**Product**
A servo motor with a pinion on its shaft, for one axis of a heavy six-axis robot arm. Arm builders fit it to the joint's gearbox, and their service crews swap it on site.

**Volume and maker**
- 6,000 a year.
- We make drives and their components on our own lines: casting, moulding, presswork, sheet metal, welding, machining, gear cutting, heat treatment, winding and painting. We have no gear grinder. Suppliers cover profiles, forgings, electronics and catalogue parts.

**Performance**
- 10 N m continuous at 3,000 rpm, 28 N m peak, 4,500 rpm top speed.
- Hold at least 14 N m with all power cut.
- Bearing life of 30,000 h at rated load.
- Air up to 40 °C, no fan.
- IP65 when closed. The gearbox side is wet with oil.

**Gearbox interface**
- Pad 130 mm square, M8 threads on a 145 mm circle at 45°, bore 95 mm, at least 20 mm deep.
- The screws are driven from behind. The motor must push off its bore without levers.
- Pinion: 14 teeth, normal module 1.25, 20° pressure angle, 20° left-hand helix, profile shift +0.1. Teeth lie 25 to 51 mm in front of the pad.

**Room and mass**
- At most 305 mm behind the pad, within 145 mm square about the shaft.
- On one side the harness entry may reach 85 mm from the axis, without the harness's own gland.
- At most 18 kg.

**Electrical interface**
- Inverter: 380 V three-phase, 8 A continuous, 23 A peak.
- Holding supply: 24 V, 1 A.
- Position board: sends 7 V at 10 kHz, reads sine and cosine.
- The cabinet has an over-temperature input and a protective earth.
- The arm's harness arrives with plugs fitted, through an M25 x 1.5 gland. It must unplug without disturbing the winding. No cable may run outside.

## Design

**What the pinion does to the motor**

1. **Tooth forces.** The pitch diameter is 1.25 × 14 / cos 20° = 18.6 mm. At 28 N m the tangential force is 28 / 0.0093 = 3.0 kN, with 1.2 kN radial and 1.1 kN axial. At 10 N m they are 1.07, 0.42 and 0.39 kN. The thrust changes sides with the torque.

2. **Separate pinion.** The root is 15.7 mm across and the shaft's nose behind it 25 mm. Cut on the shaft, a 50 mm hob would need about 14.5 mm of run-out, and only 8.5 mm lies between teeth and seal. So the pinion is its own piece, with a 15 mm shank pressed into the nose. A 0.04 mm interference gives about 180 MPa; over 20 mm at a friction of 0.12 it carries about 150 N m. The shank at the nose is the weakest section: about 47 N m of bending gives 140 MPa at peak torque, or about 160 MPa with torsion. The corner there is drawn sharp and needs a radius, for which the nose's chamfer leaves 0.5 mm. The press fit adds its own notch, so fatigue strength must be worked out before release.

3. **Front bearing.** The tooth load acts 51.1 mm ahead of it, and the bearings are 207.6 mm apart, so it carries 1.44 kN at rated torque. The rear bearing's 90 N spring adds to the thrust one way and eases it the other. A single-row 6306 of 29.6 kN would last about 35,000 h if the torque acts equally both ways, but only 27,000 h if the thrust always adds. So a double-row 3306 of about 41 kN sits here. Its equivalent load is at worst 1.44 + 0.78 × 0.48 = 1.81 kN, which gives about 64,000 h at 3,000 rpm. It is 11.2 mm wider than a 6306, and the flange is 27.2 mm thick to hold it. A nut clamps its inner ring. The flange's seat loses its 0.02 mm grip after about 30 K of warming, so a retainer with six M3 screws clamps the outer ring.

**Fitting winding, brake and feedback in 305 mm**

4. **Order along the shaft.** Flange, stator, brake, rear bearing, then the resolver with the plugs above it. A rear bearing in front of the brake would cut the span to about 163 mm, raise the front load by 5% and need a second wall. One rear shield carries brake, bearing and resolver instead. A raised connection box would leave the 145 mm square, so the plugs sit above the resolver, under a domed rear cover.

5. **Winding.** Twelve slots and eight poles, with one coil per tooth. A distributed winding's overlapping ends would add roughly 12 mm at each end, and only 18.6 mm are to spare. The stack is 105 mm long with a 70 mm bore, so rated torque asks 10 / (2π × 0.035² × 0.105) = 12 kPa of shear at the bore, and peak 35 kPa. Four coils per phase lie in parallel: 2 A in 0.75 mm wire is 4.5 A/mm², and copper loss is about 75 W. The estimate is 10.3 N m at 8 A and 28.3 N m at 23 A when hot, still to be tested.

6. **Rotor.** Three rows of eight neodymium arcs, each row turned 5° against the last so that their cogging cancels. A 0.4 mm glass band holds them. At 4,500 rpm a magnet pulls 0.0195 × 0.0323 × 471² = 140 N, which puts about 13 MPa in the band. Running clearance is 0.6 mm.

7. **Brake and resolver.** A bought 102 mm spring brake holds 16 N m unpowered and draws 0.87 A at 24 V. A size 15 resolver suits the position board.

**Holding the stator in a hot aluminium tube**

8. **Housing.** The section stays the same for 181 mm: lobes for the tie screws, and flutes that pass the M8 washers with about 0.3 mm to spare. That suits an extrusion in 6063-T6; a casting would need draft along the flutes. The thinnest wall beside the stack is 4.1 mm.

9. **Torque path.** The stack is shrunk in by 0.09 mm. Aluminium outgrows steel by that much after 65 K, so two 4 mm pins stand in the stack's keyways. Peak torque is 470 N at the stack's rim, or 19 MPa of shear in the pins.

10. **Rear bearing.** A 6204 floats in the shield against a 90 N wave spring, so the shaft can grow. An O-ring in the seat centres it when warm and stops creep.

**Oil outside, wires inside**

11. **Seals.** A fluororubber double-lip seal runs on the nose at 5.9 m/s. O-rings seal the pilot and both housing joints. Each cover stands on machined feet that set its gasket from 1.5 to 1.2 mm and earth the cover.

12. **Leads.** A ring board joins the coils in star. Phase and thermistor leads rise in a stiff sleeve, with the power plug on top, through a notch in the brake and a window in the shield. The stator can therefore be wired and tested before it goes in. Brake and resolver have their own keyed plugs in the same bracket. The arm's plugs pass the M25 thread in the side and mate under the dome. Three 130 °C thermistors lie on the end winding.

**Making it at 6,000 a year**

- Flange and rear shield: gravity die-cast A356, turned and milled. Tapered walls and open pockets let the dies part.
- Motor cover and gland cover: pressure die-cast A380, machined only at feet, holes and thread.
- Housing: sawn extrusion, bored from both ends.
- Stator and rotor sheets: stamped from varnished strip and bonded; 300 of 0.35 mm and 210 of 0.5 mm.
- Retainer, clamps and plug bracket: flat stampings, zinc-plated.
- End insulators and resolver cap: moulded in PBT-GF30. Slot wedges: cut from a drawn profile of the same material.
- Slot liners and gaskets: cut on steel-rule dies. Connection board: etched FR4.
- Shaft: 42CrMo4, turned, with a hardened seal track and ground seats. Pinion: 16MnCr5, hobbed and case-hardened, with only its shank ground.
- Balance rings: turned brass.
- Bought: bearings, brake, resolver, magnets, wire, band, thermistors, seals, plugs, springs, pins and screws.

**Assembly around strong magnets**

1. Build, wind, wire and impregnate the stator. Heat the housing, drop the stator against its shoulder and drive in the pins.
2. Fit bearing and retainer to the flange. Build the rotor, press the flange's bearing onto it, then fit nut and seal.
3. Put spring, rear bearing and brake into the shield.
4. Stand the rotor on its pinion's end. Lower the housing over it on guides and screw it to the flange.
5. Lower the shield over the power plug, pressing on the bearing's inner ring. The force runs down the shaft to the anvil and spares the front bearing's balls.
6. Fit the resolver, turn it to the winding's zero and clamp it. Add cap, earth lead, bracket and covers.

For service, the rear cover gives access to the plugs and, with its cap off, the resolver. Two opposite mounting holes are tapped M10 for push-off screws.

**Check against the brief**

- 10 N m at 3,000 rpm and 28 N m peak: to be tested; estimates 10.3 and 28.3 N m.
- 4,500 rpm: to be tested. At an estimated 84 V per 1,000 rpm the winding makes 378 V there, so almost no voltage is left for torque without field weakening. Fewer turns would cost torque that 8 A can't make up, so the buyer must say before release whether the inverter can weaken the field.
- Holding 14 N m unpowered: met, 16 N m. Holding supply of 1 A: met, 0.87 A.
- Bearing life of 30,000 h: not shown yet. Fatigue life is about 64,000 h at the front, the more loaded bearing, even if the thrust always adds to the spring's. But both bearings are greased for life, so grease life at their running temperature has to be calculated, then tested.
- 40 °C air without a fan: to be tested. The PBT insulators and wedges and the PET slot liners leave little margin above the thermistors' 130 °C. The winding's temperature at rated load must first be worked out from all losses; if it comes too close, all three need a more heat-resistant plastic, such as PPS.
- IP65 and tightness against the gearbox's oil: to be tested.
- Length behind the pad: met, 286.4 mm. Square: met, 130 mm plus a 0.15 mm label. Harness side: met, 76.5 mm with its blanking plug.
- Mass of 18 kg: met on the estimate of 16.6 kg; to be weighed.
- Gearbox interface: met, except for the push-off (see below). The seal boss reaches 18.5 mm into the 20 mm bore. The M8 screws pass through 27.2 mm of flange.
- Inverter: to be tested with the torque and speed above. Position board, temperature input, earth and harness: met; three plugs, no outside cable.
- 6,000 a year: to be tested. The processes suit it, but cycle times are open.

Weak spots, of which the first two stay open:

- The pinion's flanks stay as hobbed and hardened, without grinding or crowning. Noise and contact pattern must be tested on the mating gear; if either is poor, the hobbing must add a crown.
- The push-off screws bear on the rims of the gearbox's M8 threads and can bruise them. An M8 grub screw, turned in flush through each M10 hole first, should take the push; it isn't in the model yet.
- Only their screws locate the two covers.
- Some walls beside screws are thin, such as 3 mm outside the M6 threads.

design.py (build123d, millimetres) builds the pieces and their assembly, and ends with product, the parts list, where each made piece names the folder of its shop programs. Its other words: bodies: what moves as one, the first standing still; joins: how the copies of a body hold; joints: a tree, each at 0 in the pose drawn; after: joints that move first; stops: copies that meet at the end of a range; springs: their two ends; cables: drawn only; order: each copy with the way it comes from, and how far; show: about six seconds of the product at work; beside: lies by the product; part_of: the larger machine; in_place: wound, tied or threaded where it sits; yearly: how many are made in a year; spec: the ratings, loads, sizes and flows of such a product; drives: what moves each axis. Part 1 of 3:

FILE: design.py
"""Axis servo motor of a six-axis arm: 12 slots, 8 poles, holding brake, resolver and helical pinion.

Each piece is built about the shaft, with z toward the rear, x toward the far side and y up.
Places along the shaft (names that end in _Z) count from the flange's mounting face.
"""

import math
from collections import namedtuple

from build123d import *


# ---- Frame: one section that repeats every quarter turn
FRAME = 130
AXIS_HEIGHT = FRAME / 2
TIE = (-37, 59)  # a tie screw, in the lobe beside each corner
TIE_THREAD, TIE_LENGTH, TIE_HOLE, TIE_TAPPED = 6, 20, 6.6, 14
LOBE_R, CHANNEL_EDGE_R = 6, 2.6
FLUTE_FOOT, LEDGE_IN, LEDGE_OUT = 47.8, (-50.5, 40.3), 38  # the flute behind each mounting hole clears an M8 washer, ISO 7089
FLUTE_R, LEDGE_R, EDGE_R = 6, 10, 4
COVER_SCREW = (-57.5, 33)  # in the ledge; the dowels stand in line with one of them
DOWEL_D, DOWEL_L, DOWEL_SEAT, DOWEL_HOLE, DOWEL_DEPTH = 4, 10, 6, 4.1, 5.5
LEAD_IN = 0.5
SCREW_HOLE, PITCH = {3: 3.4, 4: 4.5, 5: 5.5}, {3: 0.5, 4: 0.7, 5: 0.8, 6: 1, 10: 1.5}
DRILL_POINT = 90 - 118 / 2

# ---- Front flange
FLANGE_T, FLANGE_DIAGONAL, FLANGE_CORNER_R, FLANGE_DRAFT = 27.2, 166, 16, 1.5
MOUNT_PCD, MOUNT_HOLE, MOUNT_CHAMFER = 145, 9, 1  # for M8 screws
JACK_THREAD = 10  # two opposite mounting holes are tapped for the screws that push the motor off its gearbox
TIE_SLOT, TIE_SLOT_DEPTH = 12, 20.2
PILOT_D, PILOT_L, PILOT_CHAMFER = 95, 15, 1
PILOT_CORD, PILOT_GROOVE_D, PILOT_GROOVE_W, PILOT_RING_Z = 3, 90.2, 4, -8.5
RECESS_D, RECESS_Z, RECESS_LEAN = 78, -9.5, 0.6
BOSS_D, BOSS_Z = 59, -18.5
SEAL_BORE, SEAL_D, SEAL_W, SEAL_Z = 25, 52, 7, -9.5  # DIN 3760; SEAL_Z is its back
SEAL_LAND_D, RELIEF_D, RELIEF_Z = 47, 64, -5.5  # the socket for the bearing's nut passes the land
FRONT_BEARING, FRONT_BEARING_Z, FRONT_SEAT_FIT = (30, 72, 30.2), -2, 0.02  # 3306 in an N7 seat, since aluminium grows more than its ring
HUB_Z = 28.05  # the bearing stands 0.15 proud, so that the retainer clamps the narrowest one too
POCKET_Z = 29.7  # the cast floor inside the spigot
SPIGOT_D, SPIGOT_BORE, SPIGOT_L, SPIGOT_PLAY = 120, 112, 6.5, 0.06
SPIGOT_RING_BORE, SPIGOT_CORD, SPIGOT_GROOVE_D, SPIGOT_GROOVE_W, SPIGOT_RING = 116, 2, 116.9, 2.65, 3
RETAINER_D, RETAINER_BORE, RETAINER_T, RETAINER_PCD, RETAINER_PLAY = 94, 64, 2.5, 82, 0.3  # a recess in the flange centres it
RETAINER_COUNT, RETAINER_SCREW, RETAINER_TAPPED = 6, (3, 8), 7  # countersunk, which keeps them 3 mm from the end turns

# ---- Main housing
HOUSING_L = 181
HOUSING_BORE, REAR_SEAT_L = 118, 8  # the land between stator and rear spigot, as extruded
GRIP_L, BOND_D = 100, 120.2  # one bore takes flange and stack as far as the bar reaches; behind it the stack is bonded in a gap
SHIELD_Z = FLANGE_T + HOUSING_L

# ---- Stator
STACK, STACK_Z, STATOR_PACKETS, PACKET_TURN = 105, 46.7, 10, 120  # each packet is turned against the last, which evens out the strip's thickness
STATOR_SHEET, ROTOR_SHEET = 0.35, 0.5
SLOTS, POLES = 12, 8
STATOR_D, STATOR_BORE, STATOR_SHRINK = 120, 70, 0.09  # the housing is heated to take the stack
# Two pins through the housing's underside carry the torque when the hot housing lets go of the shrink. Each stands in one packet's keyway, whose end keeps the stack on its shoulder.
PIN_D, PIN_L, PIN_SUNK, PIN_ANGLE, PIN_PACKETS, PIN_END_PLAY = 4, 8, 0.2, 270, (3, 6), 0.5
KEYWAY_W, KEYWAY_DEPTH, KEYWAY_R = 4.1, 3.4, 0.5
TOOTH_W, TOOTH_FOOT, TOOTH_ROOT = 10, 37.6, 53  # foot and root along the tooth
SLOT_MOUTH, SLOT_LIP, SLOT_R, SLOT_APEX_R = 2.5, 36.3, 0.8, 2
BACK_NOTCH, PEG_R, PEG_HOLE, PEG_D, PEG_L = 3, 54.5, 3, 2.7, 3
INSULATOR_D, INSULATOR_BORE, INSULATOR_T = 115, 71, 2
OUTER_CHEEK, INNER_CHEEK = (54.1, 2, 22), (36.6, 1.8, 10.2)  # middle along the tooth, thickness, width
CHEEK_H, MOULD_DRAFT = 12.5, 1
BOARD_STAND, TAB_T, TAB_W, TAB_H = 15.5, 1.3, 4, 3
LINER_T, LINER_PLAY, LINER_OUT = 0.25, 0.1, 4  # the resin fills the play; the liner stands out of the iron by the creepage distance of 400 V
LINER_FLAP, WEDGE_FOOT, WEDGE_STEM, WEDGE_TIP = 3.6, 1.2, 1.8, 53.8  # flap and foot count along the tooth's shoe
CROWN_R, CROWN_WALL = 1.5, 1.8  # the wire turns round two of its diameters
CROWN_H = LINER_OUT + CROWN_R
COIL_IN, COIL_OUT, COIL_END, COIL_GAP = 38, 52.2, 7.5, 2.2  # 102 turns of 0.75 mm wire; the winding needle runs in the gap
TAIL_D, TAIL_START, TAIL_STAR, TAIL_PROUD = 0.8, (45.5, 0), (40, 0), 1  # along and across the tooth
SENSOR, SENSOR_R, SENSOR_ANGLES = (4, 8, 1.8), 49.5, (30, 60, 90)  # one bead on each phase
BOARD_D, BOARD_BORE, BOARD_T = 112, 73, 1.6
BOARD_Z = STACK_Z + STACK + BOARD_STAND
TAIL_HOLE, PHASE_HOLE, PHASE_R, PHASE_PITCH, SENSOR_HOLE, SENSOR_HOLE_R = 1, 2, 51, 6.2, 3.5, 45
BOARD_NOTCH_R, BOARD_NOTCH_W = 53, 4.6
# The stator's leads stand in a stiff sleeve with the power plug on top; both pass through a notch in the brake and a window in the shield.
LEAD_ANGLE, LEAD_R, LEAD_WAY_IN, LEAD_WAY_OUT, LEAD_WAY_W, LEAD_WAY_R = 75, 48, 41, 55.6, 30, 2
SLEEVE_W, SLEEVE_H, SLEEVE_T, SLEEVE_SLIT = 20, 11, 0.5, 9

# ---- Rotor and shaft
CORE_D, CORE_BORE, CORE_HOLE, CORE_HOLE_PCD = 61, 36, 4, 48
RIB_W, RIB_H, RIB_R = 3, 1.5, 0.5
MAGNET_T, MAGNET_ROWS, MAGNET_ARC, GLUE = 3.5, 3, 38, 0.05
SKEW = 360 / math.lcm(SLOTS, POLES) / MAGNET_ROWS  # each row is turned this far against the last, so that their cogging cancels
BAND_T = 0.4
RING_D, RING_BORE, RING_T = 67, 35.97, 6  # tighter than the core, since brass grows more than the shaft when hot
SHRINK, PRESS, BEARING_FIT, SLIP = 0.05, 0.04, 0.01, 0.02  # on the diameter; bearing seats are k5
NOSE_D, NOSE_Z, NOSE_LEAD = SEAL_BORE, -25, 1.5  # the nose is the seal's track, and no fit passes over it
LOCK_NUT, LOCK_PITCH, LOCK_SLOT = (45, 38, 7), 1.5, (5, 2)  # KM6: outside, face, width; it clamps the front bearing's inner ring
LOCK_RELIEF_D, LOCK_RELIEF_Z, LOCK_RELIEF_W = 27.7, -3.5, 2.5
SHOULDER_D, COLLAR_D, COLLAR_L, NECK_D = 38, 42, 5, 32
BRAKE_SEAT_D, BRAKE_HUB_Z, BRAKE_HUB_L = 25, 160.2, 22
# DIN 6885 A: width, height, length, depth in the shaft. The core is shrunk on in a jig that takes its angle from these keyways, so all rotors have one resolver offset.
BRAKE_KEY, RESOLVER_KEY, KEY_PLAY = (8, 7, 20, 4), (4, 4, 10, 2.5), 0.3
REAR_BEARING, REAR_BEARING_Z = (20, 47, 14), 213.7  # 6204
RESOLVER_SHOULDER_D, RESOLVER_SHOULDER_Z, RESOLVER_SEAT_D, RESOLVER_ROTOR_Z, RESOLVER_ROTOR_L = 16, 231.2, 12, 233.2, 18
NUT_THREAD, NUT_PITCH, THREAD_RELIEF_D, THREAD_RELIEF_W, SHAFT_END_Z = 10, 1, 8.5, 2, 259.7
# DIN 471 by shaft: ring thickness, groove diameter, groove width, lug height, ring width, gap
CIRCLIPS = {25: (1.2, 23.9, 1.3, 4.4, 3, 4.2), 20: (1.2, 19, 1.3, 4, 2.6, 3.6)}

MODULE, TEETH, HELIX, PRESSURE_ANGLE, SHIFT, BACKLASH = 1.25, 14, -20, 20, 0.1, 0.06
PINION_L, PINION_CHAMFER = 26, 1.2
PITCH_D = MODULE * TEETH / math.cos(math.radians(HELIX))
TIP_D, ROOT_D = PITCH_D + 2 * MODULE * (1 + SHIFT), PITCH_D - 2 * MODULE * (1.25 - SHIFT)
SHANK_D, SHANK_L, SHANK_BORE_L = 15, 22, 23  # the shank ends before the bearing's seat, which its press would swell
PINION_CENTRE, SHAFT_CENTRE = (3.2, 7, 6.7), (2, 4.5, 4.2)  # DIN 332 A: hole, depth, mouth

# ---- Holding brake, 102 mm, bought
BRAKE_Z = 213.2  # its mounting face
BRAKE_D, BRAKE_BORE, BRAKE_BODY_L, BRAKE_PCD = 102, 34, 25, 90
BRAKE_GAP, ARMATURE_T, DISC_T, COUNTERPLATE_T = 0.2, 5, 6, 4
ARMATURE_Z = BRAKE_Z - BRAKE_BODY_L - BRAKE_GAP - ARMATURE_T
BRAKE_COIL = (46, 76, 17)  # bore, outside, depth
BRAKE_SPRING = (7, 4.2, 15)  # outside, bore, depth of its pocket; 19 free, so each presses with 135 N
ARMATURE_BORE, COUNTERPLATE_BORE = 35, 44  # the armature covers the inner pole: the coil pulls with 1220 N cold and 1060 N hot, against 810 N of springs
DISC_D, SPACER_D, SPLINE_TEETH, SPLINE_ROOT_D, SPLINE_TIP_D, SPLINE_LEAD = 80, 8, 24, 36, 40, 1.2
BRAKE_ANGLE, SPACER_ANGLE, BRAKE_SCREW, BRAKE_TAPPED = 30, 0, (5, 16), 12
SPACER_SCREW, SPACER_TAPPED = (4, 25), 11.5
BRAKE_LEAD_ANGLE, BRAKE_LEAD_R, BRAKE_LEAD_HOLE = 120, 35, 4  # its leads leave through the mounting face

# ---- Rear shield
SHIELD_L, LUG_T, SHIELD_DRAFT, INNER_DRAFT = 50, 9, 0.7, 1.5
WALL_FRONT, WALL_BACK, ROOM_D, CAST_R = 7, 11, 119, 1.5  # the bearing wall, from the joint
BEARING_BOSS_D, RESOLVER_BOSS_D, BOSS_STEP_Z, PAD_W, SHIELD_RIB_T, BRAKE_PLAY = 56, 47, 233.7, 11, 3, 0.1
WAVE = (39.2, 46.6, 0.6, 2.2)  # bore, outside, sheet, working height (3.9 free, 90 N)
CREEP_CORD, CREEP_GROOVE_D, CREEP_GROOVE_W = 1.5, 49.4, 2  # an O-ring centres the floating bearing in the warm shield and keeps it from creeping
BRAKE_WINDOW_R, BRAKE_WINDOW_D = 38, 13  # the brake's plug passes through it
RESOLVER_D, RESOLVER_BORE, RESOLVER_FLANGE, RESOLVER_Z = 37, 24.6, (43, 2), 246.2  # size 15; RESOLVER_Z is its seat
RESOLVER_FRONT, RESOLVER_BACK, RESOLVER_GAP, RESOLVER_RECESS_D = 13, 6, 0.3, 43.4
CLAMP_R, CLAMP_LUG_D, CLAMP_W, CLAMP_REACH, CLAMP_T, CLAMP_SCREW, CLAMP_TAPPED = 26, 8, 10, 6.5, 3, (3, 8), 7.5
CLAMP_Z, CLAMP_BITE = RESOLVER_Z + RESOLVER_FLANGE[1], 0.15  # the resolver's flange stands proud of the lugs by the bite
CAP_ANGLES, CAP_BORE, CAP_DEPTH, CAP_WALL, CAP_FOOT_D, CAP_SCREW = (210, 330), 38, 10, 1.8, 7, (3, 12)  # the cap keeps the harness off the shaft's end
CAP_Z = CLAMP_Z + CLAMP_T + 0.5  # its rim, just behind the clamps
POST_D, POST_TAPPED = 9, 8.5
EARTH, EARTH_Z, EARTH_HEADING, EARTH_SCREW = (40, -24), 230.2, 95, (4, 8)
BRACKET_POST, BRACKET_Z, BRACKET_T, BRACKET_SCREW = (33.5, 37), 239.2, 2, (4, 8)  # sunk, so that a mated plug leaves 13 mm under the dome for its wires
BRACKET_RIM, BRACKET_EDGE, BRACKET_END, BRACKET_R = 58.3, 31, -40, 2
HARNESS_TAB, HARNESS_EYE, HARNESS_EYE_D = (37, 50, 20), (43.5, 26), 5  # the harness is tied here, between its gland and its plugs
# Plugs: distance and angle of the middle, turn, width, height, columns, rows, pitch, wire hole, length before the bracket
Plug = namedtuple("Plug", "radius angle turn width height columns rows pitch hole length")
POWER_PLUG = Plug(LEAD_R, LEAD_ANGLE, LEAD_ANGLE - 90, 18.5, 12.5, 3, 2, 5.7, 3.2, 11)
SIGNAL_PLUG = Plug(45.5, 104.5, 90, 15, 11, 3, 2, 4.2, 2.6, 7)
BRAKE_PLUG = Plug(46.5, 122, 90, 10, 6, 2, 1, 4.2, 2.6, 7)
PLUG_PLAY, PLUG_R, PLUG_SOCKET, PLUG_EAR, WIRE_WAY = 0.3, 1, 14, 1.2, 4

# ---- Covers
GASKET_T, GASKET_GAP = 1.5, 1.2
FOOT_D, FOOT_PLAY, GASKET_BORE = 7, 0.4, 119  # at each screw a cover stands on a bare, machined foot, which sets the gasket's squeeze and earths it
COVER_Z = SHIELD_Z + SHIELD_L + GASKET_GAP
COVER_T, COVER_LUG_T, NOTCH_R, COVER_EDGE_R = 11, 6, 4.5, 1.5
COVER_WALL, COVER_SCREW_SIZE, COVER_TAPPED = 3, (4, 16), 11
COVER_ROOM = [(24.5, 60.5, 3), (-26.5, 60.5, 3), (-26.5, 47.5, 8), (-37.5, 47.5, 3), (-49, 36, 3), (-49, 24.5, 8)]  # a quarter of its hollow
DOME_W, DOME_H, DOME_Y, DOME_L, DOME_DRAFT, DOME_R = 72, 49, 35.5, 16, 2, 4
PORT_X, PORT_Z, PORT_W, PORT_H, PORT_R, PORT_DEPTH = 63.3, 239.2, 28, 25, 6, 8  # the harness's window in the far side
PORT_SCREW_Y, PORT_SCREW, PORT_TAPPED, PORT_FLAT_Z, BEAD_X = 22, (4, 12), 7.5, 220.2, 56
GLAND_COVER, GLAND_COVER_R, GLAND_BOSS = (58, 36, 5), 6, (31, 8)
GLAND_THREAD, GLAND_PITCH = 25, 1.5  # the harness's plugs pass through this thread

# ---- Standard parts
CAP_SCREWS = {3: (5.5, 2.5), 4: (7, 3), 5: (8.5, 4), 6: (10, 5)}  # ISO 4762 by thread: head, key
TIE_WASHER, NUT_WASHER, EARTH_WASHER = (11, 6.4, 1.6), (20, 10.5, 2), (7.6, 4.1, 0.9)  # outside, bore, thickness
SUNK_HEAD, SUNK_KEY = {3: 6.72, 4: 9}, {3: 2, 4: 2.5}  # ISO 10642 by thread
NUT_FLATS, NUT_T = 16, 5  # ISO 4035
TERMINAL_D, TERMINAL_HOLE, TERMINAL_T, TERMINAL_NECK, TERMINAL_BARREL, TERMINAL_BARREL_L = 8.5, 4.3, 0.8, 7, 4, 7
TERMINAL_TEETH, TERMINAL_NOTCH = 6, 1
BLANK_FLATS, BLANK_HEAD, BLANK_THREAD_L = 27, 4, 7
PHASE_LEAD, THIN_LEAD = 2.4, 1.3

# ---- Labels: length along the shaft, width, middle
FILM = 0.15
TYPE_LABEL, SERIAL_LABEL = (33, 52, (47.2, 0)), (45, 32, (161.2, 0))
HEAT_LABEL, HEAT_LINER, FLASH_LABEL = (37, 61, (-28.5, -102)), (38, 75, (-28.5, -102)), (24, 21, (21, -118))
HEAT_LABEL_TURN = 2

# ---- Ratings
RATED_NM, PEAK_NM, TOP_RPM, VOLTS, RATED_AMPS, PEAK_AMPS = 10, 28, 4500, 380, 8, 23

ABOVE = (Align.CENTER, Align.CENTER, Align.MIN)
BELOW = (Align.CENTER, Align.CENTER, Align.MAX)


def turn(point, degrees):
    """The point turned about the shaft; a third value, a corner's radius, stays."""
    c, s = math.cos(math.radians(degrees)), math.sin(math.radians(degrees))
    return (point[0] * c - point[1] * s, point[0] * s + point[1] * c, *point[2:])


def polar(radius, degrees):
    return turn((radius, 0), degrees)


def around(point, count, start=0):
    return [turn(point, start + 360 * k / count) for k in range(count)]


def lean(depth, degrees):
    return depth * math.tan(math.radians(degrees))


def rounded(corners, plane=Plane.XY):
    """A sketch through corners (x, y) or (x, y, radius)."""
    with BuildSketch(plane) as sketch:
        with BuildLine():
            Polyline(*[c[:2] for c in corners], close=True)
        make_face()
        for x, y, radius in (c for c in corners if len(c) == 3):
            fillet(sketch.vertices().sort_by_distance((x, y, 0))[0], radius)
    return sketch.sketch


def half_section(corners):
    """A sketch to revolve about z, through corners (diameter, z) or (diameter, z, radius)."""
    return rounded([(c[0] / 2, *c[1:]) for c in corners], Plane.XZ)


def drafted(sketch, z, height, degrees):
    """A sketch raised from z by height (sunk if negative). It narrows on its way by the draft, or widens if that is negative."""
    way, solids = (0, 0, math.copysign(1, height)), []
    for face in sketch.faces():
        with BuildPart() as prism:
            extrude(Pos(0, 0, z) * face, amount=abs(height), dir=way)
            draft(prism.faces().filter_by(Plane.XY, reverse=True), Plane((0, 0, z), z_dir=way), degrees)
        solids.append(prism.solid())
    return solids


def pilot_hole(d, depth, kind):
    """The drill's diameter and full depth for a blind hole that is "drilled", "tapped" or "reamed"."""
    if kind == "tapped":
        return d - PITCH[d], depth + 3 * PITCH[d]
    return (d - (0.2 if d < 13 else 0.5), depth + 1) if kind == "reamed" else (d, depth)


def blind_hole(d, depth, kind="drilled"):
    """A hole down from z = 0 that ends in the drill's point."""
    core, floor = pilot_hole(d, depth, kind)
    step = [(d, -depth), (core, -depth)] if core < d else []
    with BuildPart() as hole:
        revolve(half_section([(0, 0), (d, 0), *step, (core, -floor), (0, -floor - lean(core / 2, DRILL_POINT))]), Axis.Z)
    return hole.part


def facing_front(points, z):
    """Places for holes that are drilled from the front."""
    return [Location((*p, z), (180, 0, 0)) for p in points]


def facing_rear(points, z):
    return [Location((*p, z)) for p in points]


TIES = around(TIE, 4)
COVER_SCREWS = around(COVER_SCREW, 4)
MOUNT_HOLES = around((MOUNT_PCD / 2, 0), 4, 45)
JACK_HOLES, PLAIN_HOLES = MOUNT_HOLES[::2], MOUNT_HOLES[1::2]
RETAINER_SCREWS = around((RETAINER_PCD / 2, 0), RETAINER_COUNT)
BRAKE_SCREWS = around((BRAKE_PCD / 2, 0), 3, BRAKE_ANGLE)
BRAKE_SPACERS = around((BRAKE_PCD / 2, 0), 3, SPACER_ANGLE)
BRAKE_SPRINGS = around((BRAKE_PCD / 2, 0), 6, LEAD_ANGLE + 30)
CLAMP_SCREWS = around((CLAMP_R, 0), 3, BRAKE_ANGLE)
CAP_FEET = [polar(CLAMP_R, angle) for angle in CAP_ANGLES]
BRACKET_POSTS = [(side * BRACKET_POST[0], BRACKET_POST[1]) for side in (-1, 1)]
PEGS = around((PEG_R, 0), 3)
CORE_HOLES = around((CORE_HOLE_PCD / 2, 0), 4)
PORT_SCREWS = [(side * PORT_SCREW_Y, 0) for side in (-1, 1)]
DOWEL = COVER_SCREW
PIN_ZS = [STACK_Z + (packet + 1) * STACK / STATOR_PACKETS - PIN_D / 2 - PIN_END_PLAY for packet in PIN_PACKETS]
PHASE_PADS = [turn((PHASE_R, side * PHASE_PITCH), LEAD_ANGLE) for side in (1, 0, -1)]
PLUGS = (POWER_PLUG, SIGNAL_PLUG, BRAKE_PLUG)


def frame_corners():
    """The frame's outline: in each quarter a lobe round the tie screw, the flute and a ledge."""
    side = TIE[0] - LOBE_R
    quarter = [(side, FRAME / 2, LOBE_R), (side, FLUTE_FOOT, FLUTE_R), (*LEDGE_IN, LEDGE_R), (-FRAME / 2, LEDGE_OUT, EDGE_R)]
    return [turn(c, 90 * k) for k in range(4) for c in quarter]


def channelled_corners():
    """The outline behind the tie screws' heads, where a channel with blended edges takes each lobe's place."""
    (x, y), r = TIE, LOBE_R
    quarter = [(x + r, FRAME / 2, CHANNEL_EDGE_R), (x + r, y - r, r), (x - r, y - r, CHANNEL_EDGE_R), *frame_corners()[1:4]]
    return [turn(c, 90 * k) for k in range(4) for c in quarter]


def rear_outline():
    """That outline as the draft leaves it at the shield's rear end."""
    with BuildSketch() as outline:
        add(rounded(channelled_corners()))
        offset(amount=-lean(SHIELD_L, SHIELD_DRAFT))
    return outline.sketch


def spigot(face, way):
    """Corners of a spigot with its O-ring groove, from its root on a face to its tip; way is 1 toward the rear."""
    d, low, high = SPIGOT_D - SPIGOT_PLAY, SPIGOT_RING - SPIGOT_GROOVE_W / 2, SPIGOT_RING + SPIGOT_GROOVE_W / 2
    steps = [(d, 0), (d, low), (SPIGOT_GROOVE_D, low), (SPIGOT_GROOVE_D, high), (d, high), (d, SPIGOT_L - LEAD_IN), (d - 2 * LEAD_IN, SPIGOT_L)]
    return [(diameter, face + way * z) for diameter, z in steps]


# ======== Frame


def flange_bore():
    """Corners of the flange's bore from the front: seal seat, land, relief, bearing seat and the retainer's recess."""
    seat, recess = FRONT_BEARING[1] - FRONT_SEAT_FIT, RETAINER_D + RETAINER_PLAY
    return [(SEAL_D + 2, BOSS_Z), (SEAL_D, BOSS_Z + 1.5), (SEAL_D, SEAL_Z), (SEAL_LAND_D, SEAL_Z), (SEAL_LAND_D, RELIEF_Z), (RELIEF_D, RELIEF_Z),
            (RELIEF_D, FRONT_BEARING_Z), (seat, FRONT_BEARING_Z), (seat, HUB_Z - LEAD_IN), (seat + 2 * LEAD_IN, HUB_Z),
            (recess, HUB_Z), (recess, POCKET_Z - LEAD_IN), (recess + 2 * LEAD_IN, POCKET_Z)]


def flange_outline():
    with BuildSketch() as outline:
        Rectangle(FRAME, FRAME)
        Circle(FLANGE_DIAGONAL / 2, mode=Mode.INTERSECT)
        fillet(outline.vertices(), FLANGE_CORNER_R)
    return outline.sketch


def flange_recess():
    """Corners of the cast recess in the pilot's face, from the seal boss outward."""
    return [(BOSS_D, BOSS_Z), (BOSS_D + 2 * RECESS_LEAN, RECESS_Z, 2), (RECESS_D - 2 * RECESS_LEAN, RECESS_Z, 2), (RECESS_D, -PILOT_L)]


def flange_pocket():
    """Corners of the spigot's cast bore, from its tip to its root."""
    return [(SPIGOT_BORE, FLANGE_T + SPIGOT_L), (SPIGOT_BORE - 0.7, POCKET_Z, 3)]


def make_front_flange():
    low, high = PILOT_RING_Z - PILOT_GROOVE_W / 2, PILOT_RING_Z + PILOT_GROOVE_W / 2
    pilot = [(PILOT_D - 2 * PILOT_CHAMFER, -PILOT_L), (PILOT_D, PILOT_CHAMFER - PILOT_L), (PILOT_D, low), (PILOT_GROOVE_D, low), (PILOT_GROOVE_D, high), (PILOT_D, high), (PILOT_D, 0)]
    with BuildPart() as flange:
        add(drafted(flange_outline(), FLANGE_T, -FLANGE_T, FLANGE_DRAFT))
        Cylinder(SPIGOT_GROOVE_D / 2, FLANGE_T, align=ABOVE, mode=Mode.SUBTRACT)
        revolve(half_section([*flange_recess(), *pilot, (SPIGOT_D - SPIGOT_PLAY, 0), *spigot(FLANGE_T, 1), *flange_pocket(), *flange_bore()[::-1]]), Axis.Z)
        for holes, d in ((PLAIN_HOLES, MOUNT_HOLE), (JACK_HOLES, JACK_THREAD)):
            with Locations(*facing_front(holes, 0)):
                CounterSinkHole(d / 2, MOUNT_HOLE / 2 + MOUNT_CHAMFER, counter_sink_angle=90)
        with BuildSketch():  # the tie screws' heads lie in slots that open to the rim
            for k, (x, y) in enumerate(TIES):
                with Locations(Location((x, y), 90 * k + 90)):
                    SlotCenterPoint((TIE_SLOT / 2, 0), (0, 0), TIE_SLOT)
        extrude(amount=TIE_SLOT_DEPTH, mode=Mode.SUBTRACT)
        with Locations(*TIES):
            Hole(TIE_HOLE / 2)
        with Locations(*facing_rear(RETAINER_SCREWS, HUB_Z)):
            add(blind_hole(RETAINER_SCREW[0], RETAINER_TAPPED, "tapped"), mode=Mode.SUBTRACT)
        with Locations((*DOWEL, FLANGE_T)):
            add(blind_hole(DOWEL_HOLE, DOWEL_DEPTH), mode=Mode.SUBTRACT)
    return flange.part


STATOR_STOP = STACK_Z + STACK - FLANGE_T  # the shoulder on which the stack stops


def from_outside(z, radius):
    """The place of a stator pin, with its z pointing outward."""
    return Plane((*polar(radius, PIN_ANGLE), z), x_dir=(0, 0, 1), z_dir=(*polar(1, PIN_ANGLE), 0)).location


def make_main_housing():
    rear_seat = HOUSING_L - REAR_SEAT_L
    bore = [(0, 0), (STATOR_D + 2 * LEAD_IN, 0), (STATOR_D, 2 * LEAD_IN), (STATOR_D, GRIP_L), (BOND_D, GRIP_L), (BOND_D, STATOR_STOP), (HOUSING_BORE, STATOR_STOP),
            (HOUSING_BORE, rear_seat), (SPIGOT_D, rear_seat), (SPIGOT_D, HOUSING_L - 2 * LEAD_IN), (SPIGOT_D + 2 * LEAD_IN, HOUSING_L), (0, HOUSING_L)]
    with BuildPart() as housing:
        extrude(rounded(frame_corners()), amount=HOUSING_L, dir=(0, 0, 1))
        revolve(half_section(bore), Axis.Z, mode=Mode.SUBTRACT)
        with Locations(*facing_front(TIES, 0), *facing_rear(TIES, HOUSING_L)):
            add(blind_hole(TIE_THREAD, TIE_TAPPED, "tapped"), mode=Mode.SUBTRACT)
        with Locations(*facing_front([DOWEL], 0), *facing_rear([DOWEL], HOUSING_L)):
            add(blind_hole(DOWEL_D, DOWEL_SEAT, "reamed"), mode=Mode.SUBTRACT)
        with Locations(*[from_outside(z - FLANGE_T, FRAME / 2) for z in PIN_ZS]):
            Cylinder(PIN_D / 2, PIN_L, align=BELOW, mode=Mode.SUBTRACT)
    return housing.part


def in_shield(z):
    return z - SHIELD_Z


def shield_bore():
    """Corners of the shield's bore from the front: the floating bearing with its wave spring, then the resolver."""
    nose, seat, floor = in_shield(BRAKE_Z), REAR_BEARING[1] + SLIP, in_shield(REAR_BEARING_Z + REAR_BEARING[2] + WAVE[3])
    return [(seat + 2 * LEAD_IN, nose), (seat, nose + LEAD_IN), (seat, floor), (RESOLVER_D + SLIP, floor), (RESOLVER_D + SLIP, in_shield(RESOLVER_Z))]


def brake_seat():
    """Corners of the turned seat that centres the brake by its rim, from the joint inward."""
    d = BRAKE_D + BRAKE_PLAY
    return [(d + 2 * LEAD_IN, 0), (d, LEAD_IN), (d, in_shield(BRAKE_Z))]


def lead_notch():
    """The way of the stator's plug and leads past the brake."""
    half = LEAD_WAY_W / 2
    return rounded([turn(c, LEAD_ANGLE) for c in ((LEAD_WAY_IN, -half, LEAD_WAY_R), (FRAME, -half), (FRAME, half), (LEAD_WAY_IN, half, LEAD_WAY_R))])


def wall_windows():
    """Their way through the shield's wall, and that of the brake's plug."""
    with BuildSketch() as windows:
        add(lead_notch())
        Circle(LEAD_WAY_OUT, mode=Mode.INTERSECT)
        fillet([v for v in windows.vertices() if math.hypot(v.X, v.Y) > LEAD_WAY_OUT - GLUE], LEAD_WAY_R)
        with Locations(polar(BRAKE_WINDOW_R, BRAKE_LEAD_ANGLE)):
            Circle(BRAKE_WINDOW_D / 2)
    return windows.sketch


def shield_casting():
    """The shield's cast walls, bosses, posts and ribs, without spigot, bores and holes. z = 0 is the joint with the housing."""
    step, top, bracket = in_shield(BOSS_STEP_Z), in_shield(CLAMP_Z - CLAMP_BITE), in_shield(BRACKET_Z)
    floor_d = ROOM_D - 2 * lean(SHIELD_L - WALL_BACK, INNER_DRAFT)
    behind = [(0, SHIELD_L), (ROOM_D, SHIELD_L), (floor_d, WALL_BACK), (BEARING_BOSS_D + 1, WALL_BACK), (BEARING_BOSS_D, step, CAST_R),
              (RESOLVER_BOSS_D + 1, step, CAST_R), (RESOLVER_BOSS_D, top), (0, top)]
    before = [(0, 0), (SPIGOT_BORE, 0), (SPIGOT_BORE - LEAD_IN, WALL_FRONT), (BEARING_BOSS_D + 1, WALL_FRONT), (BEARING_BOSS_D + LEAD_IN, in_shield(BRAKE_Z)), (0, in_shield(BRAKE_Z))]
    with BuildSketch() as lugs:  # for the resolver's clamps and its cap
        with PolarLocations(CLAMP_R - CLAMP_LUG_D / 2, 3, BRAKE_ANGLE):
            SlotCenterToCenter(CLAMP_LUG_D, CLAMP_LUG_D)
        with Locations(*[Location(polar(CLAMP_R - CLAMP_LUG_D / 2, angle), angle) for angle in CAP_ANGLES]):
            SlotCenterToCenter(CLAMP_LUG_D, CLAMP_LUG_D)
    with BuildSketch() as earth_post:
        with Locations(EARTH):
            Circle(POST_D / 2)
    with BuildSketch() as posts:  # for the plug bracket
        with Locations(*BRACKET_POSTS):
            Circle(POST_D / 2)
    with BuildSketch() as beads:  # behind the gland cover's screws
        with Locations(*[(BEAD_X, y) for y, _ in PORT_SCREWS]):
            Circle(POST_D / 2)
    with BuildSketch() as ribs:  # they tie the bracket's posts to the side
        for x, y in BRACKET_POSTS:
            with Locations(Location((x, y), math.degrees(math.atan2(y, x)))):
                Rectangle(ROOM_D / 2 + 1 - math.hypot(x, y), SHIELD_RIB_T, align=(Align.MIN, Align.CENTER))
    with BuildSketch() as pads:  # the brake sits on three pads
        with PolarLocations(BRAKE_PCD / 2 + PAD_W / 2, 3, BRAKE_ANGLE):
            RectangleRounded(2 * PAD_W + 2, PAD_W, 2 * CAST_R)
    with BuildPart() as casting:
        add(drafted(rounded(channelled_corners()), 0, SHIELD_L, SHIELD_DRAFT))
        add(drafted(rounded(frame_corners()), 0, LUG_T, SHIELD_DRAFT))
        with BuildPart(mode=Mode.SUBTRACT) as room:
            revolve(half_section(behind), Axis.Z)
            for sketch, z, degrees in ((lugs, top, 1), (beads, SHIELD_L, 1), (posts, bracket, 1), (ribs, bracket - 2, 1), (earth_post, in_shield(EARTH_Z), 2)):
                add(drafted(sketch.sketch, z, WALL_FRONT - z, -degrees * INNER_DRAFT), mode=Mode.SUBTRACT)
            fillet(room.faces().sort_by(Axis.Z)[0].edges(), CAST_R)
        with BuildPart(mode=Mode.SUBTRACT) as pocket:
            revolve(half_section(before), Axis.Z)
            add(drafted(pads.sketch, 0, WALL_BACK, -2 * INNER_DRAFT), mode=Mode.SUBTRACT)
            fillet(pocket.faces().sort_by(Axis.Z)[-1].edges(), 1)
        add(drafted(wall_windows(), WALL_FRONT - 1, WALL_BACK + CAST_R - WALL_FRONT + 1, -2 * INNER_DRAFT), mode=Mode.SUBTRACT)
    return casting.part


SHIELD_SPIGOT_BORE = [(SPIGOT_BORE + 0.7, -SPIGOT_L), (SPIGOT_BORE, 0)]  # as cast
CREEP_Z = REAR_BEARING_Z + REAR_BEARING[2] / 2
PORT = Plane((PORT_X, 0, in_shield(PORT_Z)), x_dir=(0, 1, 0), z_dir=(1, 0, 0))


def make_rear_shield():
    pad, seat = in_shield(BRAKE_Z), in_shield(RESOLVER_Z)
    with BuildPart() as shield:
        add(shield_casting())
        revolve(half_section([*spigot(0, -1), *SHIELD_SPIGOT_BORE]), Axis.Z)
        revolve(half_section([(0, 0), *brake_seat(), *shield_bore(), (RESOLVER_RECESS_D, seat), (RESOLVER_RECESS_D, seat + 3), (0, seat + 3)]), Axis.Z, mode=Mode.SUBTRACT)
        with Locations((0, 0, in_shield(CREEP_Z))):
            Cylinder(CREEP_GROOVE_D / 2, CREEP_GROOVE_W, mode=Mode.SUBTRACT)
        with Locations(*facing_rear(TIES, LUG_T)):
            Cylinder(TIE_HOLE / 2, LUG_T, align=BELOW, mode=Mode.SUBTRACT)
        with Locations(*facing_rear(BRAKE_SCREWS, WALL_BACK)):
            Cylinder(SCREW_HOLE[BRAKE_SCREW[0]] / 2, WALL_BACK - pad, align=BELOW, mode=Mode.SUBTRACT)
        with Locations(*facing_rear(COVER_SCREWS, SHIELD_L)):
            add(blind_hole(COVER_SCREW_SIZE[0], COVER_TAPPED, "tapped"), mode=Mode.SUBTRACT)
        with Locations(*facing_rear(BRACKET_POSTS, in_shield(BRACKET_Z)), (*EARTH, in_shield(EARTH_Z))):
            add(blind_hole(BRACKET_SCREW[0], POST_TAPPED, "tapped"), mode=Mode.SUBTRACT)
        with Locations(*facing_rear(CLAMP_SCREWS + CAP_FEET, in_shield(CLAMP_Z - CLAMP_BITE))):
            add(blind_hole(CLAMP_SCREW[0], CLAMP_TAPPED, "tapped"), mode=Mode.SUBTRACT)
        with Locations(*facing_front([DOWEL], 0)):
            add(blind_hole(DOWEL_HOLE, DOWEL_DEPTH), mode=Mode.SUBTRACT)
        with Locations((PORT_X, 0, in_shield(PORT_FLAT_Z))):  # the gland cover's seat
            Box(FRAME / 2 - PORT_X, FRAME, SHIELD_L, align=(Align.MIN, Align.CENTER, Align.MIN), mode=Mode.SUBTRACT)
        with BuildSketch(PORT):
            RectangleRounded(PORT_W, PORT_H, PORT_R)
        extrude(amount=-PORT_DEPTH, mode=Mode.SUBTRACT)
        with Locations(*[PORT.location * Pos(*p) for p in PORT_SCREWS]):
            add(blind_hole(PORT_SCREW[0], PORT_TAPPED, "tapped"), mode=Mode.SUBTRACT)
    return shield.part


def notches(r):
    """Four notches round the cover's screws, open to the rim."""
    x, y = COVER_SCREW
    with BuildSketch() as sketch:
        with PolarLocations(0, 4):
            add(rounded([(x + r, y - r, r), (x + r, y + 3 * r), (x - 3 * r, y + 3 * r), (x - 3 * r, y - r)]))
    return sketch.sketch


def feet(screws):
    with BuildSketch() as circles:
        with Locations(*screws):
            Circle(FOOT_D / 2)
    return drafted(circles.sketch, 0, -GASKET_GAP, 2 * INNER_DRAFT)


def cover_casting():
    """The cover without its screw holes. z = 0 lies on the gasket."""
    roof = COVER_T - COVER_WALL
    with BuildPart() as cover:
        add(drafted(rear_outline(), 0, COVER_T, INNER_DRAFT))
        fillet(cover.faces().sort_by(Axis.Z)[-1].edges(), COVER_EDGE_R)
        with BuildSketch(Plane.XY.offset(COVER_T)):  # the dome over the plugs
            with Locations((0, DOME_Y)):
                SlotOverall(DOME_W, DOME_H)
        extrude(amount=DOME_L, taper=DOME_DRAFT)
        fillet(cover.faces().sort_by(Axis.Z)[-1].edges(), DOME_R)
        fillet(cover.faces().filter_by(Plane.XY).sort_by(Axis.Z)[1].inner_wires()[0].edges(), CAST_R)
        add(drafted(notches(NOTCH_R), COVER_LUG_T, COVER_T - COVER_LUG_T, -2 * INNER_DRAFT), mode=Mode.SUBTRACT)
        with BuildPart(mode=Mode.SUBTRACT) as room:
            add(drafted(rounded([turn(c, 90 * k) for k in range(4) for c in COVER_ROOM]), 0, roof, 2 * INNER_DRAFT))
            fillet(room.faces().sort_by(Axis.Z)[-1].edges(), CAST_R)
        with BuildPart(mode=Mode.SUBTRACT) as hollow:
            with BuildSketch():
                with Locations((0, DOME_Y)):
                    SlotOverall(DOME_W - 2 * COVER_WALL + 1, DOME_H - 2 * COVER_WALL + 1)
            extrude(amount=roof + DOME_L, taper=DOME_DRAFT)
            fillet(hollow.faces().sort_by(Axis.Z)[-1].edges(), CAST_R)
        add(feet(COVER_SCREWS))
    return cover.part


def make_motor_cover():
    with BuildPart() as cover:
        add(cover_casting())
        with Locations(*facing_rear(COVER_SCREWS, COVER_LUG_T)):
            Cylinder(SCREW_HOLE[COVER_SCREW_SIZE[0]] / 2, COVER_LUG_T + GASKET_GAP, align=BELOW, mode=Mode.SUBTRACT)
    return cover.part


def make_cover_gasket():
    with BuildPart() as gasket:
        with BuildSketch():
            add(rear_outline())
            add(notches((FOOT_D + FOOT_PLAY) / 2), mode=Mode.SUBTRACT)
            Circle(GASKET_BORE / 2, mode=Mode.SUBTRACT)
        extrude(amount=GASKET_T)
    return gasket.part


def gland_cover_casting():
    """The gland cover without its holes. z = 0 lies on the gasket."""
    width, height, thick = GLAND_COVER
    with BuildPart() as cover:
        with BuildSketch():
            RectangleRounded(width, height, GLAND_COVER_R)
        extrude(amount=thick, taper=2 * INNER_DRAFT)
        with BuildSketch(Plane.XY.offset(thick)):
            Circle(GLAND_BOSS[0] / 2)
        extrude(amount=GLAND_BOSS[1] - thick, taper=2 * INNER_DRAFT)
        fillet(cover.faces().filter_by(Plane.XY).sort_by(Axis.Z)[1].edges(), 0.8)
        add(feet(PORT_SCREWS))
    return cover.part


def make_gland_cover():
    with BuildPart() as cover:
        add(gland_cover_casting())
        Hole(GLAND_THREAD / 2)
        with Locations(*PORT_SCREWS):
            Hole(SCREW_HOLE[PORT_SCREW[0]] / 2)
    return cover.part


def make_gland_gasket():
    with BuildPart() as gasket:
        with BuildSketch():
            RectangleRounded(*GLAND_COVER[:2], GLAND_COVER_R)
            RectangleRounded(PORT_W, PORT_H, PORT_R, mode=Mode.SUBTRACT)
            with Locations(*PORT_SCREWS):
                Circle((FOOT_D + FOOT_PLAY) / 2, mode=Mode.SUBTRACT)
        extrude(amount=GASKET_T)
    return gasket.part


def make_bearing_retainer():
    with BuildPart() as retainer:
        with BuildSketch():
            Circle(RETAINER_D / 2)
            Circle(RETAINER_BORE / 2, mode=Mode.SUBTRACT)
        extrude(amount=RETAINER_T)
        with Locations(*facing_rear(RETAINER_SCREWS, RETAINER_T)):
            CounterSinkHole(SCREW_HOLE[RETAINER_SCREW[0]] / 2, SUNK_HEAD[RETAINER_SCREW[0]] / 2, counter_sink_angle=90)
    return retainer.part


def clamp_corners():
    """The clamp's outline about its screw; its toe, at -x, bears on the resolver's flange."""
    half = CLAMP_W / 2
    return [(-CLAMP_REACH, -half, 1.5), (half, -half, 4), (half, half, 4), (-CLAMP_REACH, half, 1.5)]


def make_resolver_clamp():
    with BuildPart() as clamp:
        extrude(rounded(clamp_corners()), amount=CLAMP_T)
        Hole(SCREW_HOLE[CLAMP_SCREW[0]] / 2)
    return clamp.part


CAP_STAND = CAP_Z - CLAMP_Z + CLAMP_BITE


def make_resolver_cap():
    """z = 0 is its rim, which overlaps the resolver's rear end without touching it; two feet stand on the shield's lugs."""
    with BuildPart() as cap:
        with BuildSketch():
            Circle(CAP_BORE / 2 + CAP_WALL)
        extrude(amount=CAP_DEPTH + CAP_WALL, taper=INNER_DRAFT)
        fillet(cap.faces().sort_by(Axis.Z)[-1].edges(), CAST_R + CAP_WALL)
        with BuildSketch(mode=Mode.PRIVATE) as ears:
            with Locations(*[Location(polar(CLAMP_R - CAP_FOOT_D / 2, angle), angle) for angle in CAP_ANGLES]):
                SlotCenterToCenter(CAP_FOOT_D, CAP_FOOT_D + 1)
        add(drafted(ears.sketch, 0, CAP_WALL, INNER_DRAFT))
        with BuildPart(mode=Mode.SUBTRACT) as hollow:
            with BuildSketch():
                Circle(CAP_BORE / 2)
            extrude(amount=CAP_DEPTH, taper=INNER_DRAFT)
            fillet(hollow.faces().sort_by(Axis.Z)[-1].edges(), CAST_R)
        with Locations(*CAP_FEET):
            Cone(CAP_FOOT_D / 2 - lean(CAP_STAND, INNER_DRAFT), CAP_FOOT_D / 2, CAP_STAND, align=BELOW)
            Hole(SCREW_HOLE[CAP_SCREW[0]] / 2)
    return cap.part


def bracket_outline():
    start, end, tip = HARNESS_TAB
    with BuildSketch() as outline:
        add(rounded([(BRACKET_END, BRACKET_EDGE), (start, BRACKET_EDGE), (start, tip), (end, tip), (end, FRAME), (BRACKET_END, FRAME)]))
        Circle(BRACKET_RIM, mode=Mode.INTERSECT)
        fillet(outline.vertices(), BRACKET_R)
    return outline.sketch


def on_plug(plug, point):
    """A point of the plug's own, in the motor; a third value, a corner's radius, stays."""
    (x, y), (u, v, *radius) = polar(plug.radius, plug.angle), turn(point, plug.turn)
    return (x + u, y + v, *radius)


def plug_window(plug):
    half_w, half_h = (plug.width + PLUG_PLAY) / 2, (plug.height + PLUG_PLAY) / 2
    return [on_plug(plug, (i * half_w, j * half_h, PLUG_R)) for i, j in ((-1, -1), (1, -1), (1, 1), (-1, 1))]


def make_plug_bracket():
    with BuildPart() as bracket:
        with BuildSketch():
            add(bracket_outline())
            for plug in PLUGS:
                add(rounded(plug_window(plug)), mode=Mode.SUBTRACT)
            with Locations(*BRACKET_POSTS):
                Circle(SCREW_HOLE[BRACKET_SCREW[0]] / 2, mode=Mode.SUBTRACT)
            with Locations(HARNESS_EYE):
                Circle(HARNESS_EYE_D / 2, mode=Mode.SUBTRACT)
        extrude(amount=BRACKET_T)
    return bracket.part


# ======== Stator. Teeth stand at 0, 30, 60 degrees and so on, slots between them.

HALF_PITCH = 180 / SLOTS


def slot_corners():
    """One slot about +x, from its mouth inside the bore round to the mouth again."""
    foot, root = turn((TOOTH_FOOT, TOOTH_W / 2), -HALF_PITCH), turn((TOOTH_ROOT, TOOTH_W / 2, SLOT_R), -HALF_PITCH)
    side = [(STATOR_BORE / 2 - 1, -SLOT_MOUTH / 2), (SLOT_LIP, -SLOT_MOUTH / 2, SLOT_R / 2), (*foot, SLOT_R), root]
    return [*side, (TOOTH_ROOT / math.cos(math.radians(HALF_PITCH)), 0, SLOT_APEX_R), *[(c[0], -c[1], *c[2:]) for c in side[::-1]]]


def slotted_ring(outside, bore):
    with BuildSketch() as ring:
        Circle(outside / 2)
        Circle(bore / 2, mode=Mode.SUBTRACT)
        with PolarLocations(0, SLOTS, HALF_PITCH):
            add(rounded(slot_corners()), mode=Mode.SUBTRACT)
    return ring.sketch


BACK_NOTCHES = [polar(STATOR_D / 2, angle) for angle in range(0, 360, 360 // SLOTS) if angle != PIN_ANGLE]


def keyway_corners():
    floor, out, half = STATOR_D / 2 - KEYWAY_DEPTH, STATOR_D / 2 + 1, KEYWAY_W / 2
    return [turn((x, y, KEYWAY_R), PIN_ANGLE) for x, y in ((floor, -half), (out, -half), (out, half), (floor, half))]


def make_stator_lamination():
    with BuildPart() as lamination:
        with BuildSketch():
            add(slotted_ring(STATOR_D + STATOR_SHRINK, STATOR_BORE))
            with Locations(*BACK_NOTCHES):  # the stacking jig's keys run in these notches
                Circle(BACK_NOTCH / 2, mode=Mode.SUBTRACT)
            add(rounded(keyway_corners()), mode=Mode.SUBTRACT)
            with Locations(*PEGS):
                Circle(PEG_HOLE / 2, mode=Mode.SUBTRACT)
        extrude(amount=STATOR_SHEET)
    return lamination.part


def cheeks(middle, thick, width):
    with BuildSketch() as sketch:
        with PolarLocations(middle, SLOTS):
            Rectangle(thick, width)
    return sketch.sketch


def crown():
    """The rounded saddle on one tooth's end, about +x, over which the wire turns."""
    half, top = TOOTH_W / 2, TOOTH_W / 2 - lean(CROWN_H - INSULATOR_T, MOULD_DRAFT)
    section = rounded([(-half, INSULATOR_T), (half, INSULATOR_T), (top, CROWN_H, CROWN_R), (-top, CROWN_H, CROWN_R)], Plane.YZ.offset(INNER_CHEEK[0]))
    with BuildPart() as saddle:
        extrude(section, amount=OUTER_CHEEK[0] - INNER_CHEEK[0], dir=(1, 0, 0))
    return saddle.part

def end_insulator(height):
    """It covers the stack's end face, z = 0; its crowns carry each coil's end turns, and its cheeks hold them."""
    with BuildSketch() as hollows:  # under the crowns
        with PolarLocations((TOOTH_FOOT + TOOTH_ROOT) / 2, SLOTS):
            RectangleRounded(TOOTH_ROOT - TOOTH_FOOT - 1, TOOTH_W - 2 * CROWN_WALL, SLOT_R)
    saddle = crown()
    with BuildPart() as insulator:
        extrude(slotted_ring(INSULATOR_D, INSULATOR_BORE), amount=INSULATOR_T)
        with PolarLocations(0, SLOTS):
            add(saddle)
        add(drafted(hollows.sketch, 0, CROWN_H - CROWN_WALL, MOULD_DRAFT), mode=Mode.SUBTRACT)
        add(drafted(cheeks(*OUTER_CHEEK), INSULATOR_T, height - INSULATOR_T, MOULD_DRAFT))
        add(drafted(cheeks(*INNER_CHEEK), INSULATOR_T, CHEEK_H - INSULATOR_T, MOULD_DRAFT))
        with Locations(*PEGS):
            Cone(PEG_D / 2 - 0.2, PEG_D / 2, PEG_L, align=BELOW)
    return insulator.part


def make_front_insulator():
    return end_insulator(CHEEK_H)


def make_rear_insulator():
    with BuildPart() as insulator:
        add(end_insulator(BOARD_STAND))
        with BuildSketch(Plane.XY.offset(BOARD_STAND)):  # three tabs centre and clock the board
            with PolarLocations(OUTER_CHEEK[0], 3):
                Rectangle(TAB_T, TAB_W)
        extrude(amount=TAB_H, taper=MOULD_DRAFT)
    return insulator.part


SHOE_FOOT, SHOE_LIP = turn((TOOTH_FOOT, TOOTH_W / 2), -HALF_PITCH), (SLOT_LIP, -SLOT_MOUTH / 2)
SHOE_ANGLE = math.degrees(math.atan2(SHOE_LIP[1] - SHOE_FOOT[1], SHOE_LIP[0] - SHOE_FOOT[0]))
SHOE_FOLD = 180 - SHOE_ANGLE - HALF_PITCH  # between the tooth's flank and its shoe


def on_shoe(along, inset):
    """A point in the slot about +x: so far along the tooth's shoe from its foot, and so far off the iron."""
    x, y = turn((along, -inset), SHOE_ANGLE)
    return (SHOE_FOOT[0] + x, SHOE_FOOT[1] + y)


def both_sides(half):
    return [*half, *[(c[0], -c[1], *c[2:]) for c in half[::-1] if c[1]]]


def liner_corners(inset):
    """The liner's fold line about +x, inset from the slot's wall: over the shoe, up the flank and across the back."""
    foot, root = on_shoe(lean(inset, SHOE_FOLD / 2), inset), turn((TOOTH_ROOT - inset, TOOTH_W / 2 + inset), -HALF_PITCH)
    apex = ((TOOTH_ROOT - inset) / math.cos(math.radians(HALF_PITCH)), 0, SLOT_APEX_R - inset)
    return both_sides([on_shoe(LINER_FLAP, inset), (*foot, SLOT_R - inset), (*root, SLOT_R - inset), apex])


LINER_L = STACK + 2 * LINER_OUT


def make_slot_liner():
    with BuildPart() as liner:
        extrude(rounded(liner_corners(LINER_PLAY) + liner_corners(LINER_PLAY + LINER_T)[::-1]), amount=LINER_L, dir=(0, 0, 1))
    return liner.part


def wedge_corners():
    """The wedge's section about +x: its head laps both flaps of the liner and shuts the mouth, and its stem parts the two phases."""
    inset, r = LINER_PLAY + LINER_T + GLUE, 0.3
    foot = on_shoe(WEDGE_FOOT, inset)
    under_coil = lambda y: ((COIL_IN + y * math.sin(math.radians(HALF_PITCH))) / math.cos(math.radians(HALF_PITCH)), y)
    return both_sides([(*on_shoe(LINER_FLAP, inset), r), (*foot, r), (*under_coil(foot[1]), r), (*under_coil(-WEDGE_STEM / 2), r), (WEDGE_TIP, -WEDGE_STEM / 2, 2 * r)])


def make_slot_wedge():
    with BuildPart() as wedge:
        extrude(rounded(wedge_corners()), amount=LINER_L, dir=(0, 0, 1))
    return wedge.part


def make_coil():
    """One tooth's coil about +x, with its two ends standing out at the rear. z = 0 is the stack's middle."""
    window = STACK + 2 * CROWN_H
    with BuildPart() as coil:
        for along in (COIL_IN, COIL_OUT):
            with BuildSketch(Plane.YZ.offset(along)):
                half = lean(along, HALF_PITCH) - COIL_GAP / 2
                RectangleRounded(2 * half, window + 2 * COIL_END, half - TOOTH_W / 2 + CROWN_R)
        loft(ruled=True)
        with BuildSketch(Plane.YZ):
            RectangleRounded(TOOTH_W + 2 * (LINER_PLAY + LINER_T), window, CROWN_R)
        extrude(amount=STATOR_D / 2, mode=Mode.SUBTRACT)
        with Locations(*facing_rear((TAIL_START, TAIL_STAR), window / 2 + 1)):
            Cylinder(TAIL_D / 2, BOARD_STAND + BOARD_T + TAIL_PROUD - CROWN_H - 1, align=ABOVE)
    return coil.part


def make_thermistor():
    with BuildPart() as sensor:
        Box(*SENSOR, align=ABOVE)
        fillet(sensor.edges().filter_by(Axis.Y), 0.5)
    return sensor.part


def board_outline():
    with BuildSketch() as outline:
        Circle(BOARD_D / 2)
        Circle(BOARD_BORE / 2, mode=Mode.SUBTRACT)
        with Locations(polar(SENSOR_HOLE_R, LEAD_ANGLE)):  # for the thermistors' leads
            Circle(SENSOR_HOLE / 2, mode=Mode.SUBTRACT)
        with PolarLocations(BOARD_D / 2, 3):  # for the insulator's tabs
            RectangleRounded(BOARD_D - 2 * BOARD_NOTCH_R, BOARD_NOTCH_W, 0.6, mode=Mode.SUBTRACT)
    return outline.sketch


def make_connection_board():
    with BuildPart() as board:
        extrude(board_outline(), amount=BOARD_T)
        with Locations(*around(TAIL_START, SLOTS), *around(TAIL_STAR, SLOTS)):
            Hole(TAIL_HOLE / 2)
        with Locations(*PHASE_PADS):
            Hole(PHASE_HOLE / 2)
    return board.part


# ======== Rotor

CORE_FROM, CORE_TO = STACK_Z - RING_T, STACK_Z + STACK + RING_T
BRAKE_CLIP_Z, REAR_CLIP_Z, THREAD_Z = BRAKE_HUB_Z + BRAKE_HUB_L, REAR_BEARING_Z + REAR_BEARING[2], RESOLVER_ROTOR_Z + RESOLVER_ROTOR_L - 0.5
LOCK_Z = FRONT_BEARING_Z - LOCK_NUT[2]
KEYWAYS = [(BRAKE_KEY, BRAKE_SEAT_D, BRAKE_HUB_Z + BRAKE_HUB_L / 2), (RESOLVER_KEY, RESOLVER_SEAT_D, RESOLVER_ROTOR_Z + RESOLVER_ROTOR_L / 2)]  # key, seat, middle


def shaft_outline():
    """Corners of the shaft's turned outline from the front, without its grooves."""
    front, brake, rear, resolver = FRONT_BEARING[0] + BEARING_FIT, BRAKE_SEAT_D - SLIP, REAR_BEARING[0] + BEARING_FIT, RESOLVER_SEAT_D - SLIP
    core, shoulder_z, c = CORE_BORE + SHRINK, FRONT_BEARING_Z + FRONT_BEARING[2], LEAD_IN
    thread, seat_z = FRONT_BEARING[0], LOCK_RELIEF_Z + LOCK_RELIEF_W
    return [(NOSE_D - 3 * c, NOSE_Z), (NOSE_D, NOSE_Z + NOSE_LEAD), (NOSE_D, LOCK_Z),
            (thread - 2, LOCK_Z), (thread, LOCK_Z + 1), (thread, seat_z), (front, seat_z), (front, shoulder_z),  # the nut's thread and the front bearing's seat
            (SHOULDER_D, shoulder_z), (SHOULDER_D, CORE_FROM - COLLAR_L), (COLLAR_D, CORE_FROM - COLLAR_L), (COLLAR_D, CORE_FROM),
            (core, CORE_FROM), (core, CORE_TO + c), (core - 2 * c, CORE_TO + 4 * c), (NECK_D, CORE_TO + 4 * c), (NECK_D, BRAKE_HUB_Z),
            (brake, BRAKE_HUB_Z), (brake, REAR_BEARING_Z - c), (brake - 2 * c, REAR_BEARING_Z),
            (rear, REAR_BEARING_Z), (rear, RESOLVER_SHOULDER_Z - c), (rear - 2 * c, RESOLVER_SHOULDER_Z), (RESOLVER_SHOULDER_D, RESOLVER_SHOULDER_Z), (RESOLVER_SHOULDER_D, RESOLVER_ROTOR_Z),
            (resolver, RESOLVER_ROTOR_Z), (resolver, THREAD_Z - c), (resolver - 2 * c, THREAD_Z),
            (NUT_THREAD, THREAD_Z), (NUT_THREAD, SHAFT_END_Z - 0.8), (NUT_THREAD - 1.6, SHAFT_END_Z)]


def shaft_grooves():
    """Diameter, front edge and width of the two threads' reliefs and the two circlip grooves."""
    brake, rear = CIRCLIPS[BRAKE_SEAT_D], CIRCLIPS[REAR_BEARING[0]]
    return [(LOCK_RELIEF_D, LOCK_RELIEF_Z, LOCK_RELIEF_W), (brake[1], BRAKE_CLIP_Z, brake[2]), (rear[1], REAR_CLIP_Z, rear[2]), (THREAD_RELIEF_D, THREAD_Z, THREAD_RELIEF_W)]


def make_shaft():
    with BuildPart() as shaft:
        revolve(half_section([(0, NOSE_Z), *shaft_outline(), (0, SHAFT_END_Z)]), Axis.Z)
        for d, z, width in shaft_grooves():
            revolve(half_section([(d, z), (COLLAR_D, z), (COLLAR_D, z + width), (d, z + width)]), Axis.Z, mode=Mode.SUBTRACT)
        with Locations(*facing_front([(0, 0)], NOSE_Z)):  # the pinion's seat
            add(blind_hole(SHANK_D, SHANK_BORE_L, "reamed"), mode=Mode.SUBTRACT)
            Cone(SHANK_D / 2, SHANK_D / 2 + LEAD_IN, LEAD_IN, align=BELOW, mode=Mode.SUBTRACT)
        with Locations((0, 0, SHAFT_END_Z)):
            add(centre_hole(*SHAFT_CENTRE), mode=Mode.SUBTRACT)
        for (width, _, length, depth), seat, z in KEYWAYS:
            with BuildSketch(Plane.YZ.offset(seat / 2 - depth)):
                with Locations((0, z)):
                    SlotOverall(length, width, rotation=90)
            extrude(amount=depth, mode=Mode.SUBTRACT)
    return shaft.part


def make_rotor_lamination():
    with BuildPart() as lamination:
        with BuildSketch():
            Circle(CORE_D / 2)
            with PolarLocations(CORE_D / 2, POLES, 180 / POLES):  # ribs between the magnets
                RectangleRounded(2 * RIB_H, RIB_W, RIB_R)
            Circle(CORE_BORE / 2, mode=Mode.SUBTRACT)
            with Locations(*CORE_HOLES):  # for the stacking jig's pins
                Circle(CORE_HOLE / 2, mode=Mode.SUBTRACT)
        extrude(amount=ROTOR_SHEET)
    return lamination.part


MAGNET_L, MAGNET_D = STACK / MAGNET_ROWS, CORE_D + 2 * MAGNET_T


def make_magnet():
    with BuildPart() as magnet:
        section = half_section([(CORE_D + 2 * GLUE, 0), (MAGNET_D, 0), (MAGNET_D, MAGNET_L), (CORE_D + 2 * GLUE, MAGNET_L)])
        revolve(section.rotate(Axis.Z, -MAGNET_ARC / 2), Axis.Z, MAGNET_ARC)
    return magnet.part


def ring(outside, bore, length, edge=0):
    """A plain ring that stands on z = 0, with its four edges chamfered if asked."""
    with BuildPart() as plain:
        Cylinder(outside / 2, length, align=ABOVE)
        Hole(bore / 2)
        if edge:
            chamfer(plain.edges().filter_by(GeomType.CIRCLE), edge)
    return plain.part


def make_magnet_band():
    return ring(MAGNET_D + 2 * BAND_T, MAGNET_D, STACK)


def make_balance_ring():
    return ring(RING_D, RING_BORE, RING_T, LEAD_IN)
